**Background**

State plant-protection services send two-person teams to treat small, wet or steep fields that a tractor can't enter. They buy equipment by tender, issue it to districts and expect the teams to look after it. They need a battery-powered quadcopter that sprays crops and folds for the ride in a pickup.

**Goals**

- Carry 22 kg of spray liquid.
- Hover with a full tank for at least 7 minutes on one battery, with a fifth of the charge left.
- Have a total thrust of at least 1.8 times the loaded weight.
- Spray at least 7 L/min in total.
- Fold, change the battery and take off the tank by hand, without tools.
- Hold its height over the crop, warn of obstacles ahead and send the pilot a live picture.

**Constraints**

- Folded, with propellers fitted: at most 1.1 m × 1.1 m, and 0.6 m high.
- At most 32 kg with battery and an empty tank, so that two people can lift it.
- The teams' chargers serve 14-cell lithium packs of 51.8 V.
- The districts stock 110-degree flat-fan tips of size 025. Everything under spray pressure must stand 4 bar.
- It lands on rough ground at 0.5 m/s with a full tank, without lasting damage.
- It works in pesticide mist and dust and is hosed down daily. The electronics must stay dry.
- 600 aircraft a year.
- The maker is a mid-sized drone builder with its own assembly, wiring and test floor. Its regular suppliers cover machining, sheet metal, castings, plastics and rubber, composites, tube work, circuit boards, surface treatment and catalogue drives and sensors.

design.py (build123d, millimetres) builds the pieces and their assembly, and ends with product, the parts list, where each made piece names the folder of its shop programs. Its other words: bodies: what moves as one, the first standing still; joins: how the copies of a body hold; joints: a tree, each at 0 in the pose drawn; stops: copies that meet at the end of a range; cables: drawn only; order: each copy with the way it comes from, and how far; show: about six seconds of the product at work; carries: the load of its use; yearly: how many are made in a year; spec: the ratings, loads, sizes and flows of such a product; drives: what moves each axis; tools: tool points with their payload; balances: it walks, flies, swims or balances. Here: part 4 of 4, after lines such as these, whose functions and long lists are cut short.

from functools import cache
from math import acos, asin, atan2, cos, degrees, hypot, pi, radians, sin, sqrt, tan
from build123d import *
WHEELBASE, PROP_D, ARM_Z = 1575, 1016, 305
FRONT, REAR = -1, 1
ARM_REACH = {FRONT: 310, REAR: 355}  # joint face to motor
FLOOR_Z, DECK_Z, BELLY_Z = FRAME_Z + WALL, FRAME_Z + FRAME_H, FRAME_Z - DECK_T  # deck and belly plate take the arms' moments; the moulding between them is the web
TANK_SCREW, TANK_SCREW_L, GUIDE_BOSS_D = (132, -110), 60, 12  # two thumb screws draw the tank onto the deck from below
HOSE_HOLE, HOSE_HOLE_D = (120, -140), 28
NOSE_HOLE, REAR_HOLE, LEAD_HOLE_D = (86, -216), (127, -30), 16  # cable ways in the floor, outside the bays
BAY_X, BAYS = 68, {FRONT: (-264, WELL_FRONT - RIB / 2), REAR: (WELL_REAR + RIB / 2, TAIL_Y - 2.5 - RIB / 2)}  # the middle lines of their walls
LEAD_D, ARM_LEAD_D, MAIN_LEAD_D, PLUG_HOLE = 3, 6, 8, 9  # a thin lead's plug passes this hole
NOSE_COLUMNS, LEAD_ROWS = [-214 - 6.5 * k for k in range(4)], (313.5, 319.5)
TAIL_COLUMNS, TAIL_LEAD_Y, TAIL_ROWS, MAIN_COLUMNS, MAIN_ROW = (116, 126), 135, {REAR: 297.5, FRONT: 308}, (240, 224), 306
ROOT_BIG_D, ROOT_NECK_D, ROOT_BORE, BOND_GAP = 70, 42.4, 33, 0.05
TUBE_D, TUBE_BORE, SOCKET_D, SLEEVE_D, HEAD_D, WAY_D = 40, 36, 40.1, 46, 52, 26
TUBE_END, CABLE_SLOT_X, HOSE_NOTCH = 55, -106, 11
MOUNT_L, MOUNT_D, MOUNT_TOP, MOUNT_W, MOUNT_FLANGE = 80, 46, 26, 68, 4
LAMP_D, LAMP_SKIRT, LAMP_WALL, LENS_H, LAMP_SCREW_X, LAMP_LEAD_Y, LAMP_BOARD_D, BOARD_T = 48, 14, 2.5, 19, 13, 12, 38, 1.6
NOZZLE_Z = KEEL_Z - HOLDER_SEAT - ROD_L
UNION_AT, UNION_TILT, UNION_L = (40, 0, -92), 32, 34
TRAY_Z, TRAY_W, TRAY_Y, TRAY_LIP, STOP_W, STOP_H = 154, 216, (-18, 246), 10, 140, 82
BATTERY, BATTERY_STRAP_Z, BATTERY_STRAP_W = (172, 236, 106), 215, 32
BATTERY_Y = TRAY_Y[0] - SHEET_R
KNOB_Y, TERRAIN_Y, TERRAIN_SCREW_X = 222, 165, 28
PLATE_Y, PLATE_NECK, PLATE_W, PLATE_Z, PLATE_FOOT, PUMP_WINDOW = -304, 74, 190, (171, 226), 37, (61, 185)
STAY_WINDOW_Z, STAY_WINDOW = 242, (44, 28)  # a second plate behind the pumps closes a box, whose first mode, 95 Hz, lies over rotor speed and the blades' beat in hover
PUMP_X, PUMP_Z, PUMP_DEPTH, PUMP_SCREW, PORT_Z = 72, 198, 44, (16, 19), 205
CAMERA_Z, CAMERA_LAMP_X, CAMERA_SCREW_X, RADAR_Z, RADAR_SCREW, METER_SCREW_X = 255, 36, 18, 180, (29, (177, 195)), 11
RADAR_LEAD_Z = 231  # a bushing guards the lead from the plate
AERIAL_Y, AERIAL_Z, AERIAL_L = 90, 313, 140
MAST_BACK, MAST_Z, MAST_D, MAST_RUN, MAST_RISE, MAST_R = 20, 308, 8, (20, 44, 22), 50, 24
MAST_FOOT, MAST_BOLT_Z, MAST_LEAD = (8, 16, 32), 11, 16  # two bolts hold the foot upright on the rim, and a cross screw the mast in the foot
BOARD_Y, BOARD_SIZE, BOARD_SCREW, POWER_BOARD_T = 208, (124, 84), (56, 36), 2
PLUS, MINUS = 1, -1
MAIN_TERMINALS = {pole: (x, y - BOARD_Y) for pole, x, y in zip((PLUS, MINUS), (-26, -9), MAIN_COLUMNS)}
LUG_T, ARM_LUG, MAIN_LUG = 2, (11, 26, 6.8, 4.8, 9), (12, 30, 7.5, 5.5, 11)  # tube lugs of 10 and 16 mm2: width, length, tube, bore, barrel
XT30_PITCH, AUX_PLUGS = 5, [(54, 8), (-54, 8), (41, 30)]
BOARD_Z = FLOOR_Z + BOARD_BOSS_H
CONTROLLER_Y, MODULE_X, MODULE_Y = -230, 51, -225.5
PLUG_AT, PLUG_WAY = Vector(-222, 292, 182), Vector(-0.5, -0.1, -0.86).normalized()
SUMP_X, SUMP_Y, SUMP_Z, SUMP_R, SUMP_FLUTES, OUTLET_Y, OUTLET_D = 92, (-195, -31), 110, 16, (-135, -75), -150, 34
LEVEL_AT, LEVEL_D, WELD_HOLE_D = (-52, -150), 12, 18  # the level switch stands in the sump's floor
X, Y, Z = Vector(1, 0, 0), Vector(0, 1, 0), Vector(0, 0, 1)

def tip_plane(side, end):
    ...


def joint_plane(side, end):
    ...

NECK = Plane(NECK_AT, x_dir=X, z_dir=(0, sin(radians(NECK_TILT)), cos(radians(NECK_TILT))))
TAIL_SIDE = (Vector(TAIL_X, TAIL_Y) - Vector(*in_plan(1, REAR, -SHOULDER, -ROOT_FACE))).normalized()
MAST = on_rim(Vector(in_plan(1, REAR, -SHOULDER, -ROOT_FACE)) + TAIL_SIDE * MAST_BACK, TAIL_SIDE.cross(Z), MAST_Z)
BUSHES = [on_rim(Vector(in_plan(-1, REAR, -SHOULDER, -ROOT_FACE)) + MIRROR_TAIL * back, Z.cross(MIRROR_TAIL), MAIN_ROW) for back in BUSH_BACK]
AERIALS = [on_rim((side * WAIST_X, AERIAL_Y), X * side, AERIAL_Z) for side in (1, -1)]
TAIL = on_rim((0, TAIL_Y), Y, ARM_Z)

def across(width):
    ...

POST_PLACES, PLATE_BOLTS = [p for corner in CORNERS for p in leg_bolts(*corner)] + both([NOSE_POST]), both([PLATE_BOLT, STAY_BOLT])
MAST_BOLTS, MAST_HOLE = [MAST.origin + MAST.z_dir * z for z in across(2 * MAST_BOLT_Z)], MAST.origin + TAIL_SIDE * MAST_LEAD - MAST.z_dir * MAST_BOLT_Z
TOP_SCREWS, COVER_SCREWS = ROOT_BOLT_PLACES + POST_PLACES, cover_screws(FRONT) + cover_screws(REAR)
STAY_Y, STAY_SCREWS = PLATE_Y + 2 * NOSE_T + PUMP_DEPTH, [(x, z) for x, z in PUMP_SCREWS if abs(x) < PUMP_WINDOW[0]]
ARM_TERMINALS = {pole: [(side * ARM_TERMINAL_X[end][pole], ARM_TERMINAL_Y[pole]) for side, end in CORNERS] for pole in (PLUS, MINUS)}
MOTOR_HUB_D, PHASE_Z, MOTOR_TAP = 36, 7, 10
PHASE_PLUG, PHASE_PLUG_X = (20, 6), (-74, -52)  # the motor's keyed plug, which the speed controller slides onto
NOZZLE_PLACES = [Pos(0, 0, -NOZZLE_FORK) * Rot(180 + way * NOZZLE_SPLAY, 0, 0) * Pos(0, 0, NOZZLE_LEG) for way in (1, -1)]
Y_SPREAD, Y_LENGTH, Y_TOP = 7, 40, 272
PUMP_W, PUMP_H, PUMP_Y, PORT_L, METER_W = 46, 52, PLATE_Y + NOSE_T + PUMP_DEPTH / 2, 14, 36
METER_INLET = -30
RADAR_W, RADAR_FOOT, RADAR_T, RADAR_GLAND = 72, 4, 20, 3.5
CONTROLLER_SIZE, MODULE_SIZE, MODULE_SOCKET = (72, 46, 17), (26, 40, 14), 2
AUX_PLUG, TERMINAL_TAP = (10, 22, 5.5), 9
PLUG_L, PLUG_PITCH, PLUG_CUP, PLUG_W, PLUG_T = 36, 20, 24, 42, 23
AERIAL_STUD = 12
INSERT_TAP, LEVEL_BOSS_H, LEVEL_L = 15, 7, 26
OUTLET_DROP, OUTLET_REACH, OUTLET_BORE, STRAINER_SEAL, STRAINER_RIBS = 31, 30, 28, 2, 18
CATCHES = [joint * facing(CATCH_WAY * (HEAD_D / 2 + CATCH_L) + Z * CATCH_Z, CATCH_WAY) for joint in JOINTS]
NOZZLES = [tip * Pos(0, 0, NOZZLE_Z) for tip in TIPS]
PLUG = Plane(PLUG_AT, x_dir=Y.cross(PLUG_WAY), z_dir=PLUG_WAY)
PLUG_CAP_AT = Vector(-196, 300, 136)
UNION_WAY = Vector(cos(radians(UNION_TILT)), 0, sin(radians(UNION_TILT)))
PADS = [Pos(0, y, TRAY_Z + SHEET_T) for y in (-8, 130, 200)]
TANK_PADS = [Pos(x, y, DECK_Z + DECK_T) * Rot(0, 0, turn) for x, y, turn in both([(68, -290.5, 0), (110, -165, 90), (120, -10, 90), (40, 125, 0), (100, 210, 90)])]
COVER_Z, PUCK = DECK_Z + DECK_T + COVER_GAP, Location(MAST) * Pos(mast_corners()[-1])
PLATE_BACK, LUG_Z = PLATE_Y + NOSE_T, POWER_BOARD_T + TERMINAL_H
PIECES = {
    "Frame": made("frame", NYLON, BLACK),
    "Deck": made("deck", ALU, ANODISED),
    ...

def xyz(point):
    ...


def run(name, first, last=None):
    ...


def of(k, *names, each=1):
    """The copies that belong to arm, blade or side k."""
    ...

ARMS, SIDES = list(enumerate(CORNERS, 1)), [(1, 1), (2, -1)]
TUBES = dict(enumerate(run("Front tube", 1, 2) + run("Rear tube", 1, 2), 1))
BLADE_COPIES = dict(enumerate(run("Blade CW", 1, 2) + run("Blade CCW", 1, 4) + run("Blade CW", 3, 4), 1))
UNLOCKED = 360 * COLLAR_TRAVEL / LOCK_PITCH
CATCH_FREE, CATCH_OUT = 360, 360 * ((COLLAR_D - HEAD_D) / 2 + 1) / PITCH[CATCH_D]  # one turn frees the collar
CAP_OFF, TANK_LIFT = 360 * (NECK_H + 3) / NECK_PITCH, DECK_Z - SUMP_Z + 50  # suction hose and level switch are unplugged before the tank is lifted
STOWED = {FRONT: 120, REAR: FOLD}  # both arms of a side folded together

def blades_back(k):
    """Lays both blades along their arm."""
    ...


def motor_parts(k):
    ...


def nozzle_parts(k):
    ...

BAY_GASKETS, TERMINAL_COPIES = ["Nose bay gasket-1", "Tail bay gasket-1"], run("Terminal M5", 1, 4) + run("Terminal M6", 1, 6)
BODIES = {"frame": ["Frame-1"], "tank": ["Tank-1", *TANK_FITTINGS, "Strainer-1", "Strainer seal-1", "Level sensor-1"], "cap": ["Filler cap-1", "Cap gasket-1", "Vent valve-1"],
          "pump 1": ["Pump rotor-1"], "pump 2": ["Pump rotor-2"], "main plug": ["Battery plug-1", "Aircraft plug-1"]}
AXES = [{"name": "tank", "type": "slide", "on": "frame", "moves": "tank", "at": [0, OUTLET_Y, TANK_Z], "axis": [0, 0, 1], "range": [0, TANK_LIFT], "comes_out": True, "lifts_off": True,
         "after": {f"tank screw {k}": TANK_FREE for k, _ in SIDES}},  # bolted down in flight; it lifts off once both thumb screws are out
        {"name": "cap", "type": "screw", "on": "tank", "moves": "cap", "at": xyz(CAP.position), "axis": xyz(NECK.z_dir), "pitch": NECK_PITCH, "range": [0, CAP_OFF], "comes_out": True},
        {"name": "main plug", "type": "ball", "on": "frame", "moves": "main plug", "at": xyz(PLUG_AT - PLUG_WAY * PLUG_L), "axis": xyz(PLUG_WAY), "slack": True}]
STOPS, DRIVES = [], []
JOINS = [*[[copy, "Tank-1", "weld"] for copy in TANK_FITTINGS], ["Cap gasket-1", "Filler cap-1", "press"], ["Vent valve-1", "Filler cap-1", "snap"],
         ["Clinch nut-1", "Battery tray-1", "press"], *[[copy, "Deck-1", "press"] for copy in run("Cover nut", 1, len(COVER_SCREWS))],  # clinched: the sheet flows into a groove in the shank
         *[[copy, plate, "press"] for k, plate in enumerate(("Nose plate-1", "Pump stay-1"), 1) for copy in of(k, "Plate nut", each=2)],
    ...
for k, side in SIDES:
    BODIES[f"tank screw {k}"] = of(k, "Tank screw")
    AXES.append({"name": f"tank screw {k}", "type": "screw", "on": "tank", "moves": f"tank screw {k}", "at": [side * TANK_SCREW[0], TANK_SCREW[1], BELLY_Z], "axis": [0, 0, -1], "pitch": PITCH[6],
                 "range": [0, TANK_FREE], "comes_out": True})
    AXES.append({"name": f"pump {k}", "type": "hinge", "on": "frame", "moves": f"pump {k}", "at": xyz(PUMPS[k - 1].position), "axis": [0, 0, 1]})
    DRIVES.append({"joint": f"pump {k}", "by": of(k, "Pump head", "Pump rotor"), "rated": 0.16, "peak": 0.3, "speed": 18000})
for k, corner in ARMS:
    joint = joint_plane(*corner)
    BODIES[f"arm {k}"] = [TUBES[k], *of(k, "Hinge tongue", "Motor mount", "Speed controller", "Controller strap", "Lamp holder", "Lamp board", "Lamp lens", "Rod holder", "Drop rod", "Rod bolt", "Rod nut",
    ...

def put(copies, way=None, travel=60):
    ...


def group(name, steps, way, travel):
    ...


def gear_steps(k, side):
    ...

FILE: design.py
def arm_steps(k, corner):
    """The collar, greased and drawn up with 10 N m, carries the flight loads; unlocked, the knuckle bears half the empty aircraft at the motor."""
    joint, tip = joint_plane(*corner), tip_plane(*corner)
    out, pin_side, abeam = tip.x_dir, joint.x_dir, tip.y_dir
    pair = lambda name, way: [put(copy, way * sign, 20) for copy, sign in zip(of(k, name, each=2), (1, -1))]
    lamp = [put(of(k, "Lamp holder")), put(of(k, "Lamp board"), out, 20), put(of(k, "Lamp lens"), out, 30), put(of(k, "Lens screw", each=2), out, 35)]
    root_screws = of(k, "Root screw", each=4) if corner[1] == FRONT else of(k + 2, "Root screw", each=2)
    return group(f"arm {k}", [
        put(of(k, "Hinge fork")), put(of(k, "Hinge tongue"), out, 30), put(of(k, "Hinge pin"), -joint.y_dir, 50),
        *group(f"collar {k}", [put(of(k, "Lock collar")), put(of(k, "Collar ring"), out, 10)], out, 110),
        put(of(k, "Collar catch"), Plane(CATCHES[k - 1]).z_dir, 20),
        put(of(k, "Arm root"), -out, 70), put(of(k, "Root sleeve", each=4), Z, 50), *pair("Fork screw", pin_side), put(TUBES[k], out, 70), *pair("Tongue screw", pin_side),
        put(of(k, "Motor mount"), out, 110), put(of(k, "Clamp screw", each=2), abeam, 40),
        put(motor_parts(k) + of(k, "Motor bell", "Motor magnets"), Z, 40), put(of(k, "Motor screw", each=2), -Z, 75),
        {"put": of(k, "Speed controller"), "path": [xyz(-out * 45), [0, 0, 60]]}, put(of(k, "Controller screw", each=2), -Z, 75), put(of(k, "Controller strap"), -Z, 60), put(of(k, "Strap screw", each=2), -Z, 50),
        put(of(k, "Mount screw", each=6)[::2], abeam, 20), put(of(k, "Mount screw", each=6)[1::2], -abeam, 20), *group(f"lamp {k}", lamp, out, 30),
        put(of(k, "Rod holder"), -Z, 30), put(of(k, "Holder screw", each=2), -Z, 80), put(of(k, "Drop rod"), -Z, 50), put(of(k, "Rod bolt"), out, 45), put(of(k, "Rod nut"), -out, 20),
        put(nozzle_parts(k), -Z, 30), put(of(k, "Nozzle screw"), out, 30), put(of(k, "Hose union"), abeam, 40)], Z, 80) + [put(root_screws, -Z, 20)]


def propeller_steps(k):
    washers = of(k, "Blade washer", each=4)
    blades = [step for n in (2 * k - 1, 2 * k) for step in group(f"blade {n}", [put(BLADE_COPIES[n]), put(f"Blade bush-{n}", Z, 20)], Z, 30)]
    return [put(of(k, "Prop hub"), Z, 30), put(washers[::2], Z, 30), *blades, put(washers[1::2], Z, 30), put(of(k, "Wave washer", each=2), Z, 30),
            put(of(k, "Prop plate"), Z, 30), put(of(k, "Hub screw", each=4), Z, 50), put(of(k, "Blade bolt", each=2), Z, 45)]


ORDER = [
    put("Frame-1"), put(run("Deck insert", 1, 8) + run("Board insert", 1, 4), Z), put(run("Lead bushing", 1, 2), BUSHES[0].x_dir, 20), put(run("Bay vent", 1, 2), -Z, 20),
    put("Rim bushing-1", MAST.x_dir, 20), put(run("Belly insert", 1, 8), -Z, 20), put("Belly plate-1", -Z, 20), put(run("Belly screw", 1, 8), -Z, 20),
    *[step for k, corner in ARMS for step in arm_steps(k, corner)], put(run("Leg post", 1, len(POST_PLACES)), Z), *[step for k, side in SIDES for step in gear_steps(k, side)],
    *group("battery cage", [put("Battery tray-1"), put("Clinch nut-1", -Z, 20), put(run("Cage post", 1, 4), Z, 20), put(run("Post screw", 5, 8), -Z, 20), put("Terrain radar-1", -Z, 20),
                            put(run("Terrain screw", 1, 2), Z, 20), put(run("Pad", 1, len(PADS)), Z, 20)], -Z, 40), put(run("Post screw", 1, 4), Z),
    *group("nose", [put("Nose plate-1"), put(run("Plate nut", 1, 2), -Z, 10), put("Plate bushing-1", Y, 15), put("Flow meter-1", Y), put(of(1, "Pump head", "Pump rotor"), Y), put(of(2, "Pump head", "Pump rotor"), Y), put(run("Pump screw", 1, 12), -Y, 20),
                    put(["Camera-1", *run("Camera lamp", 1, 2)], -Y, 20), put("Obstacle radar-1", -Y, 20), put(run("Sensor screw", 1, 6), Y),
                    *group("stay", [put("Pump stay-1"), put(run("Plate nut", 3, 4), -Z, 10)], Y, 50), put(run("Stay screw", 1, len(STAY_SCREWS)), Y, 20)], -Z, 40),
    put(run("Plate bolt", 1, 4), Z), put(run("Nose screw", 1, 2), -Z, 25),
    *group("power board", [put("Power board-1"), put(run("Aux plug", 1, 3), Z, 20), put(TERMINAL_COPIES, Z, 20)], Z, 60), put(run("Board screw", 1, 4), Z),
    put(run("Plus lug", 1, 4) + run("Minus lug", 1, 4) + run("Main lug", 1, 2), Z, 40), put(run("Terminal screw M5", 1, 4) + run("Terminal screw M6", 1, 6), Z, 40),
    put(["Flight controller-1", "Power module-1", "Receiver-1"], Z), put("Status lamp-1", TAIL.x_dir, 20),
    *[step for k, place in enumerate(AERIALS, 1) for step in (put(f"Aerial-{k}", place.x_dir, 25), {"put": [f"Aerial nut-{k}"], "path": [xyz(place.x_dir * -12), [0, 0, 40]]})],
    put("Mast foot-1", MAST.x_dir, 20), put(run("Mast bolt", 1, 2), MAST.x_dir, 25), put(run("Mast washer", 1, 2), -MAST.x_dir, 12), put(run("Mast nut", 1, 2), -MAST.x_dir, 12),
    *group("mast", [put("Antenna mast-1"), put("Satellite antenna-1", MAST.z_dir, 20), put("Antenna screw-1", MAST.y_dir, 20)], MAST.x_dir, 25), put("Mast screw-1", MAST.y_dir, 20),
    put([*run("Nose grommet", 1, 2), *run("Tail grommet", 1, 2), "Main grommet-1"], Z),
    *group("deck", [put("Deck-1"), put(run("Cover nut", 1, len(COVER_SCREWS)), -Z, 10), put(BAY_GASKETS, -Z, 10)], Z, 30), put(run("Top screw", 1, len(TOP_SCREWS)), Z, 20), put(run("Deck screw", 1, 8), Z, 20),
    put(["Nose cover gasket-1", "Tail cover gasket-1"], Z, 20), put(["Nose cover-1", "Tail cover-1"], Z, 20), put(run("Cover screw", 1, len(COVER_SCREWS)), Z, 20),
    put(run("Tank pad", 1, len(TANK_PADS)), Z, 20), put(run("Hose Y", 1, 2), -Z, 40),
    put("Battery-1", Y, BATTERY[1] + 60), {"put": ["Battery strap-1"], "in_place": "tied"}, put("Stop knob-1", -Z, 30), put("Battery plug-1", -X), put("Aircraft plug-1", PLUG_WAY, 20), put("Plug cap-1", -Z, 30),
    *group("tank", [put("Tank-1"), put(["Tank outlet-1", "Level boss-1", *run("Tank insert", 1, 2)], -Z, 20), put("Filler neck-1", NECK.z_dir, 15), put("Level sensor-1", -Z, 30),
                    *group("strainer", [put("Strainer-1"), put("Strainer seal-1", Z, 45)], -Z, 45)], Z, TANK_LIFT), put(run("Tank screw", 1, 2), -Z, TANK_SCREW_L + 5),
    *group("cap", [put("Filler cap-1"), put("Cap gasket-1", -NECK.z_dir, 30), put("Vent valve-1", NECK.z_dir, 15)], NECK.z_dir, 30),
    *[step for k, _ in ARMS for step in propeller_steps(k)]]


# Cables and hoses inside the frame and arms
# Battery rail: 14S, 51.8 V, 132 A in loaded hover, which takes 80 % of the pack in eight minutes; all four motors at their peak take 432 A for ten seconds, of the pack's 550 A and the plug's 500 A.
#   6 AWG silicone leads from the pack's fuse to the anti-spark plug, which is the isolator, and on through two bushings and a grommet to lugs on the power board's 180 A terminals.
#   Each speed controller: 33 A in hover at 2400 rpm, 108 A peak at 3600 rpm, an 8 AWG pair from lugs on terminals of 160 A or more, its motor's three-pole plug, a signal lead from the flight controller.
#   Red is plus. The pair is twisted through the arm's root, so that its field cancels at the compass.
#   Each pump: 1.2 A, a twin lead from its fused XT30, a signal lead from the flight controller. Power module: 1 A, a twin lead from the third XT30.
# 12 V 3 A from the power module, which is the radars' CAN hub too: both radars and the receiver, each by one multicore lead; the receiver's camera port feeds the camera and its lamps.
# 12 V 0.3 A from each speed controller: its tip lamp, by a plug on the lamp board.
# 5 V 3 A from the power module: flight controller, and by its leads satellite antenna, status lamp, flow meter and level switch.
# Each arm's leads and hose share a braided sleeve against the edges of joint and tube, which isn't drawn
# Unions, Y fittings and the plug's cap hang on their hoses and tether, and are listed with the body that they hang from
# There is no stop button on board: the radio disarms the motors.
# Liquid: tank, strainer, 12 mm hose, flow meter, two pumps, 8 mm hoses to the Y fittings and through the arms, unions, 6 mm hoses down the drop rods, eight tips.

RED, DARK, CLEAR_HOSE = "red rubber", "black rubber", "clear"


def lead(d, finish, corners, body="frame", beyond=()):
    """A cable along straight runs, with its corners rounded to three diameters; the corners beyond a joint ride on the body."""
    points = [(owner, Vector(p)) for owner, part in (("frame" if beyond else body, corners), (body, beyond)) for p in part]
    through = [(*points[0], points[1][1] - points[0][1])]
    for (_, a), (owner, b), (_, c) in zip(points, points[1:], points[2:]):
        come, go = (b - a).normalized(), (c - b).normalized()
        reach = 3.1 * d * tan(radians(come.get_angle(go)) / 2)
        through += [(owner, b - come * reach, come), (owner, b + go * reach, go)] if reach > 0.5 else [(owner, b, go)]
    through.append((*points[-1], points[-1][1] - points[-2][1]))
    return {"d": d, "finish": finish, "through": [[owner, xyz(p), xyz(way.normalized())] for owner, p, way in through]}


def mirrored(side, *points):
    return [Vector(side * x, y, z) for x, y, z in points]


POWER_LANE, SIGNAL_LANE, HOSE_LANE, PAIR_R = 5.5, 9.5, -5, 3.2  # heights over the arm's axis, and half the pair's pitch
COLOURS = {PLUS: RED, MINUS: DARK}
JOINT_LANES = {PLUS: (-7, -3.5), MINUS: (0, -8), "signal": (-5.8, -9.7), "hose": (-6, 6)}  # at the joint face each lies three diameters or more from the pin
COIL, COIL_EASE, COIL_STEP = (22, 187), 0.2, 11  # a loose coil of a turn and a half to each side of the joint unwinds, and pays out what a fold takes
TWIST_L, TWIST_TURNS, TWIST_R = 231, 2, {PLUS: PAIR_R, MINUS: PAIR_R, "signal": 4}  # all through the root these three are also twisted round their own middle
CHANNEL_X, CHANNEL_LANES, PUMP_LANE = 118, [110.5 + 3.5 * k for k in range(4)], 112  # in the side channels: the front arm's pair, the thin leads over it, the pump's lead under it
CONTROLLER_TOP, MODULE_TOP = FLOOR_Z + CONTROLLER_SIZE[2] + MODULE_SOCKET, FLOOR_Z + MODULE_SIZE[2] + MODULE_SOCKET
CONTROLLER_SOCKET, MODULE_SOCKETS = CONTROLLER_SIZE[0] / 2 - 6.5, [MODULE_X + x for x in across(MODULE_SIZE[0] - 13)]
LOW, HIGH = 0, 1


def by_channel(side, column, row):
    """From a lane of the side channel round the well's corner to the nose grommet."""
    z = LEAD_ROWS[row]
    return mirrored(side, (CHANNEL_LANES[column], -183 - 1.5 * column, z), (84 - column, NOSE_COLUMNS[column], z))


def from_below(side, column, z):
    """From under the nose up through the floor to the nose grommet's lower row."""
    x, y = NOSE_HOLE[0] + 3 * (column - 2), NOSE_HOLE[1] + 5 - 3 * column
    return mirrored(side, (x, y, z), (x, y, FLOOR_Z + 4), (82, NOSE_COLUMNS[column], LEAD_ROWS[LOW]))


def to_controller(side, column, row):
    """From the nose grommet down into a socket of the flight controller."""
    x, y = CONTROLLER_SOCKET + (1.8, -1.8)[row], NOSE_COLUMNS[column]
    return mirrored(side, (x, y, LEAD_ROWS[row]), (x, y, CONTROLLER_TOP))


def to_module(side, column, row):
    """From the nose grommet down into a socket of the power module on the left, or of the receiver on the right."""
    return mirrored(side, (MODULE_SOCKETS[0], NOSE_COLUMNS[column], LEAD_ROWS[row]), (MODULE_SOCKETS[0], NOSE_COLUMNS[column], MODULE_TOP))

def arm_cables(k, side, end):
    joint, tip, arm = joint_plane(side, end), tip_plane(side, end), f"arm {k}"
    lane = lambda along, aside, up: joint.origin + joint.z_dir * along + joint.x_dir * aside + Z * up
    at = lambda x, aside, up: lane(ARM_REACH[end] + x, aside, up)
    meet = lambda aside, up, axis, value: (p := lane(0, aside, up)) + joint.z_dir * ((value - p.dot(axis)) / joint.z_dir.dot(axis))

    def wound(near, far, belly, turns, t):
        """Across the arm: the share t of a way that winds from near to far, and bellies out to a radius."""
        eased_in = lambda u: max(u, 0) ** 2 / (2 * COIL_EASE)
        share = (eased_in(t) - eased_in(t - COIL_EASE) - eased_in(t - 1 + COIL_EASE)) / (1 - COIL_EASE)
        start = atan2(near.Y, near.X)
        angle = start - share * (2 * pi * turns + (start - atan2(far.Y, far.X)) % (2 * pi))
        r = near.length + (far.length - near.length) * share
        return Vector(cos(angle), sin(angle)) * (r + (belly - r) * sin(pi * t) ** 2)

    def over_fold(d, finish, inside, name, far, outside):
        """The coils lead from the named lane at the joint face to the far one."""
        near, far, wall = Vector(JOINT_LANES[name]), Vector(far), ROOT_BORE / 2 - 0.1
        pair = (Vector(JOINT_LANES[PLUS]) + Vector(JOINT_LANES[MINUS])) / 2, Y * POWER_LANE

        def place(along):
            t = min((abs(along) - COIL[0]) / (COIL[1] - COIL[0]), 1)
            point = wound(near, far, wall - d / 2, 1, t)
            if along < 0 and twisted:
                point = wound(*pair, wall - PAIR_R - ARM_LEAD_D / 2, 1, t) + wound(near - pair[0], far - pair[1], TWIST_R[name], TWIST_TURNS, (-along - COIL[0]) / (TWIST_L - COIL[0]))
            return lane(along, point.X, point.Y)

        twisted = name in TWIST_R
        start = -TWIST_L if twisted else -COIL[1]
        cable = lead(d, finish, [*inside, place(start)])
        for owner, stations in (("frame", range(-COIL[0], start + COIL_STEP // 2, -COIL_STEP)[::-1]), (arm, range(COIL[0], COIL[1] - COIL_STEP // 2, COIL_STEP))):
            cable["through"] += [[owner, xyz(place(along)), xyz((place(along + 0.1) - place(along - 0.1)).normalized())] for along in stations]
        cable["through"] += lead(d, finish, [place(COIL[1]), *outside], arm)["through"]
        return cable

    cables, z, top = [], TAIL_ROWS[end], BOARD_Z + LUG_Z + ARM_LUG[2] / 2
    for pole, colour in COLOURS.items():
        (x, terminal_y), y, channel = ARM_TERMINALS[pole][k - 1], TAIL_COLUMNS[pole * end < 0], CHANNEL_X + pole * 3.5
        inside = [(x, BOARD_Y + terminal_y - ARM_LUG[1] + ARM_LUG[0] / 2, top)]
        if end == REAR:
            inside += [Vector(inside[0]) - Y * 6, (x, y, z), meet(pole * PAIR_R, z - ARM_Z, Y, y), lane(-TWIST_L - 8, pole * PAIR_R, POWER_LANE)]
        else:
            inside += [(x, y, top), *mirrored(side, (50, y, z), (channel, y, z)), meet(pole * PAIR_R, z - ARM_Z, X * side, channel)]
        cables.append(over_fold(ARM_LEAD_D, colour, inside, pole, (pole * PAIR_R, POWER_LANE), [at(CABLE_SLOT_X - 6, pole * 5, POWER_LANE), at(CABLE_SLOT_X + 9, pole * 5, TUBE_D / 2)]))
    column = 3 if end == FRONT else 1 + (side > 0)
    corner, grommet_mouth = by_channel(side, column, HIGH)
    inside = [grommet_mouth, lane(-259, 0, SIGNAL_LANE)] if end == FRONT else [grommet_mouth, corner, *mirrored(side, (CHANNEL_LANES[column], 110, LEAD_ROWS[HIGH])), meet(0, SIGNAL_LANE, X * side, CHANNEL_LANES[column])]
    cables.append(over_fold(LEAD_D, DARK, to_controller(side, column, HIGH)[::-1] + inside, "signal", (0, SIGNAL_LANE), [at(CABLE_SLOT_X - 12, 0, SIGNAL_LANE), at(CABLE_SLOT_X - 3, 0, TUBE_D / 2)]))
    cables.append(lead(LEAD_D, DARK, [at(CABLE_SLOT_X + 13, 0, TUBE_D / 2), at(CABLE_SLOT_X + 21, 0, LAMP_LEAD_Y), at(TUBE_END + LAMP_WALL, 0, LAMP_LEAD_Y)], arm))
    cables += [lead(4, DARK, [at(x, aside, MOUNT_TOP + PHASE_Z) for x in (PHASE_PLUG_X[1], -46)], arm) for aside in (-6, 0, 6)]
    union, way = tip.from_local_coords(UNION_AT), tip.x_dir * UNION_WAY.X + Z * UNION_WAY.Z
    y = HOSE_HOLE[1] + end * Y_SPREAD
    cables.append(over_fold(8, CLEAR_HOSE, [*mirrored(side, (HOSE_HOLE[0], y, Y_TOP), (HOSE_HOLE[0], y, ARM_Z + HOSE_LANE)), meet(0, HOSE_LANE, X * side, HOSE_HOLE[0])], "hose", (0, HOSE_LANE),
                            [at(MOUNT_L / 2 + 2, 0, HOSE_LANE), union + way * (UNION_L / 2 + 23), union + way * (UNION_L / 2)]))
    cables.append(lead(6, CLEAR_HOSE, [union - way * (UNION_L / 2), union - way * (UNION_AT[0] / UNION_WAY.X), at(0, 0, NOZZLE_Z + 6)], arm))
    return cables


def from_aux_plug(place, z):
    """From an XT30 on the board to the tail grommet."""
    x, mouth, low = place[0], BOARD_Y + place[1] - AUX_PLUG[1], BOARD_Z + POWER_BOARD_T + 3
    return [Vector(p) for p in ((x, mouth, low), (x, mouth - 10, low), (x, mouth - 18, z), (x, TAIL_LEAD_Y, z))]


def from_tail(side):
    """From the tail grommet's upper hole along the innermost lane to the nose grommet."""
    return mirrored(side, (84, TAIL_LEAD_Y, LEAD_ROWS[HIGH]), (CHANNEL_LANES[0], 100, LEAD_ROWS[HIGH])) + by_channel(side, 0, HIGH)


def side_cables(side):
    (x, y), top, port, low = NOSE_HOLE, PUMP_Z + PUMP_H / 2, PUMP_X + PUMP_W / 2 + PORT_L, TAIL_ROWS[REAR]
    stud = AERIALS[side < 0].origin - AERIALS[side < 0].x_dir * AERIAL_STUD
    over, z = NOSE_COLUMNS[0] + 3.5, LEAD_ROWS[LOW]
    to_receiver = to_module(side, 0, LOW) if side < 0 else [(60, NOSE_COLUMNS[0], z), (51, over, z), (2 - MODULE_SOCKETS[0], over, z), (2 - MODULE_SOCKETS[0], over, MODULE_TOP)]
    return [lead(LEAD_D, DARK, from_aux_plug(AUX_PLUGS[side < 0], low) + mirrored(side, (77, TAIL_LEAD_Y, low), (87, TAIL_LEAD_Y - 4, 289), (PUMP_LANE, 108, 289), (PUMP_LANE, 90, low), (PUMP_LANE, -186, low),
                                                                                  (x + 4, y + 3, low), (x + 4, y + 3, 244), (x + 4, -262, 244), (x + 4, -262, top))),
            lead(LEAD_D, DARK, mirrored(side, (x - 1, -260, top), (x - 1, -260, 252)) + from_below(side, 3, 256) + to_controller(side, 3, LOW)),
            lead(LEAD_D, DARK, [stud, *mirrored(side, (CHANNEL_LANES[0], AERIAL_Y, z)), *by_channel(side, 0, LOW), *to_receiver]),
            lead(10, CLEAR_HOSE, mirrored(side, (METER_W / 2 + 5, PUMP_Y, PORT_Z), (PUMP_X - PUMP_W / 2 - PORT_L, PUMP_Y, PORT_Z))),
            lead(8, CLEAR_HOSE, mirrored(side, (port, PUMP_Y, PORT_Z), (port + 32, PUMP_Y, PORT_Z), (*HOSE_HOLE, 185), (*HOSE_HOLE, Y_TOP - Y_LENGTH)))]


def main_lead(pole):
    (x, y), bush = MAIN_TERMINALS[pole], BUSHES[pole == MINUS]
    end = PLUG.from_local_coords((0, 0, PLUG_L)) - PLUG.x_dir * pole * PLUG_PITCH / 2
    turn = end + PLUG_WAY * 30
    inside = [(x - MAIN_LUG[1] + MAIN_LUG[0] / 2, BOARD_Y + y, MAIN_ROW), (-BAY_X - 12, BOARD_Y + y, MAIN_ROW)]
    rim = [bush.origin - bush.x_dir * 17, bush.origin + bush.x_dir * 22]
    return lead(MAIN_LEAD_D, COLOURS[pole], [*inside, *rim, turn + Vector(-4, -56, 20)], "main plug", [turn, end - PLUG_WAY * PLUG_CUP])


def link(first, last, z):
    """An arch between two sockets in the nose bay."""
    return lead(LEAD_D, DARK, [first, (*first[:2], z), (*last[:2], z), last])


def through_stay(x, z):
    return [(x, STAY_Y - 14, z), (x, STAY_Y + 14, z)]


PUCK_LEAD = PUCK.position + MAST.z_dir * 0.5 + TAIL_SIDE * MAST_LEAD
RADAR_Y, LEVEL_LEAD = PLATE_Y - RADAR_FOOT - RADAR_T / 2, (-HOSE_HOLE[0] - 11, HOSE_HOLE[1])
CABLES = [
    *[cable for k, corner in ARMS for cable in arm_cables(k, *corner)], *side_cables(1), *side_cables(-1), main_lead(PLUS), main_lead(MINUS),
    lead(14, DARK, [(-60, BATTERY_Y + BATTERY[1], 242), (-60, 278, 242), PLUG_AT - PLUG_WAY * 80], "main plug", [PLUG_AT - PLUG_WAY * (PLUG_L - PLUG_CUP)]),  # the battery's two leads in their sleeve
    lead(2, DARK, [PLUG.from_local_coords((-PLUG_W / 2, 0, 10)), PLUG_CAP_AT + Z * 22, PLUG_CAP_AT]),  # tether
    lead(12, CLEAR_HOSE, [(0, OUTLET_Y - OUTLET_REACH, SUMP_Z - OUTLET_DROP), (0, PUMP_Y, SUMP_Z - OUTLET_DROP), (0, PUMP_Y, PORT_Z + METER_INLET)]),
    lead(LEAD_D, DARK, from_aux_plug(AUX_PLUGS[2], LEAD_ROWS[HIGH]) + from_tail(1) + to_module(1, 0, HIGH)),  # power module
    *[link((side * MODULE_SOCKETS[1], -239, MODULE_TOP), (side * CONTROLLER_SOCKET, -246, CONTROLLER_TOP), LEAD_ROWS[LOW]) for side in (1, -1)],  # power module and receiver to the flight controller
    link((MODULE_SOCKETS[0], -238, MODULE_TOP), (-MODULE_SOCKETS[0], -238, MODULE_TOP), LEAD_ROWS[HIGH]),  # 12 V for the receiver
    lead(LEAD_D, DARK, [(0, PLATE_Y, CAMERA_Z), (0, -288, CAMERA_Z), *through_stay(-4, STAY_WINDOW_Z + 6), *from_below(-1, 1, CAMERA_Z), *to_module(-1, 1, LOW)]),  # camera
    lead(LEAD_D, DARK, [(0, RADAR_Y, RADAR_Z + RADAR_W / 2 + 2 + RADAR_GLAND), (0, RADAR_Y, RADAR_LEAD_Z), (0, -288, RADAR_LEAD_Z), *through_stay(6, STAY_WINDOW_Z - 4), *from_below(1, 2, 238), *to_module(1, 2, LOW)]),  # obstacle radar
    lead(LEAD_D, DARK, [(40, TERRAIN_Y, TRAY_Z - 7), (114, TERRAIN_Y, TRAY_Z - 7), (114, REAR_HOLE[1], TRAY_Z - 7), (*REAR_HOLE, 262), (*REAR_HOLE, LEAD_ROWS[LOW]), (CHANNEL_LANES[1], -62, LEAD_ROWS[LOW]),
                        *by_channel(1, 1, LOW), *to_module(1, 1, LOW)]),  # terrain radar
    lead(LEAD_D, DARK, [(-10, STAY_Y - 14, PORT_Z + 16), *through_stay(-10, STAY_WINDOW_Z - 4), *from_below(-1, 2, 238), *to_controller(-1, 2, LOW)]),  # flow meter
    lead(LEAD_D, DARK, [(*LEVEL_AT, SUMP_Z - LEVEL_L), (*LEVEL_AT, SUMP_Z - LEVEL_L - 12), (-SUMP_X - 10, LEVEL_AT[1], SUMP_Z - LEVEL_L - 12), (*LEVEL_LEAD, 170), (*LEVEL_LEAD, LEAD_ROWS[HIGH]),
                        *by_channel(-1, 2, HIGH), *to_controller(-1, 2, HIGH)]),  # level switch
    lead(LEAD_D, DARK, [PUCK_LEAD, PUCK_LEAD - MAST.z_dir * MAST_RUN[2], MAST_HOLE + MAST.x_dir * MAST_RUN[0], MAST_HOLE - MAST.x_dir * 16, (98, 212, LEAD_ROWS[HIGH]), (90, 160, LEAD_ROWS[HIGH]),
                        (CHANNEL_LANES[1], 104, LEAD_ROWS[HIGH]), *by_channel(1, 1, HIGH), *to_controller(1, 1, HIGH)]),  # satellite antenna
    lead(LEAD_D, DARK, [TAIL.origin, TAIL.origin - TAIL.x_dir * 16, (-9, 228, LEAD_ROWS[HIGH]), (-41, 170, LEAD_ROWS[HIGH]), (-41, TAIL_LEAD_Y, LEAD_ROWS[HIGH]), *from_tail(-1), *to_controller(-1, 0, HIGH)])]  # status lamp

THRUST = 265  # N from one rotor at full throttle
FLOWS = [{"of": "water", "bar": 0, "in": xyz(NECK.origin + NECK.z_dir * 8), "out": [0, OUTLET_Y - OUTLET_REACH + 2, SUMP_Z - OUTLET_DROP], "bore": 5},
         {"of": "water", "bar": 0, "in": [0, PUMP_Y, PORT_Z + METER_INLET + 2], "out": [METER_W / 2 + 3, PUMP_Y, PORT_Z], "bore": 5},
         {"of": "water", "bar": 4, "in": xyz(NOZZLES[0].position + Z * 4), "out": xyz((NOZZLES[0] * NOZZLE_PLACES[0] * Pos(0, 0, 22)).position), "bore": 1}]
FLIGHT = {**{f"rotor {k}": 2160 for k, _ in ARMS}, "pump 1": 2160, "pump 2": 2160}
product = {
    "name": "Folding crop-spraying quadcopter",
    "yearly": 600,
    "pieces": PIECES,
    "bodies": BODIES,
    "joins": JOINS,
    "joints": AXES,
    "stops": STOPS,
    "drives": DRIVES,
    "tools": [{"on": "Tank-1", "at": [0, -41, 340], "payload_kg": 22}],
    "balances": True,
    "cables": CABLES,
    "order": ORDER,
    "show": [{"light": True, "seconds": 0.3}, {"move": FLIGHT, "seconds": 3, "steady": True},
             {"move": {f"catch {k}": CATCH_FREE for k, _ in ARMS}, "seconds": 0.4},
             {"move": {joint: value for k, _ in ARMS for joint, value in {f"collar {k}": UNLOCKED, **blades_back(k)}.items()}, "seconds": 1.2},
             *[{"move": {f"fold {k}": STOWED[end] for k, corner in ARMS if corner[1] == end}, "seconds": 1} for end in (REAR, FRONT)]],
    "carries": [{"on": ["Tank-1"], "newtons": 216}],
    "spec": {"volts": 51.8, "flows": FLOWS, "loads": [{"on": f"Motor base-{k}", "newtons": THRUST, "way": [0, 0, 1]} for k in (1, 3)],
             "grams": 27200},
}
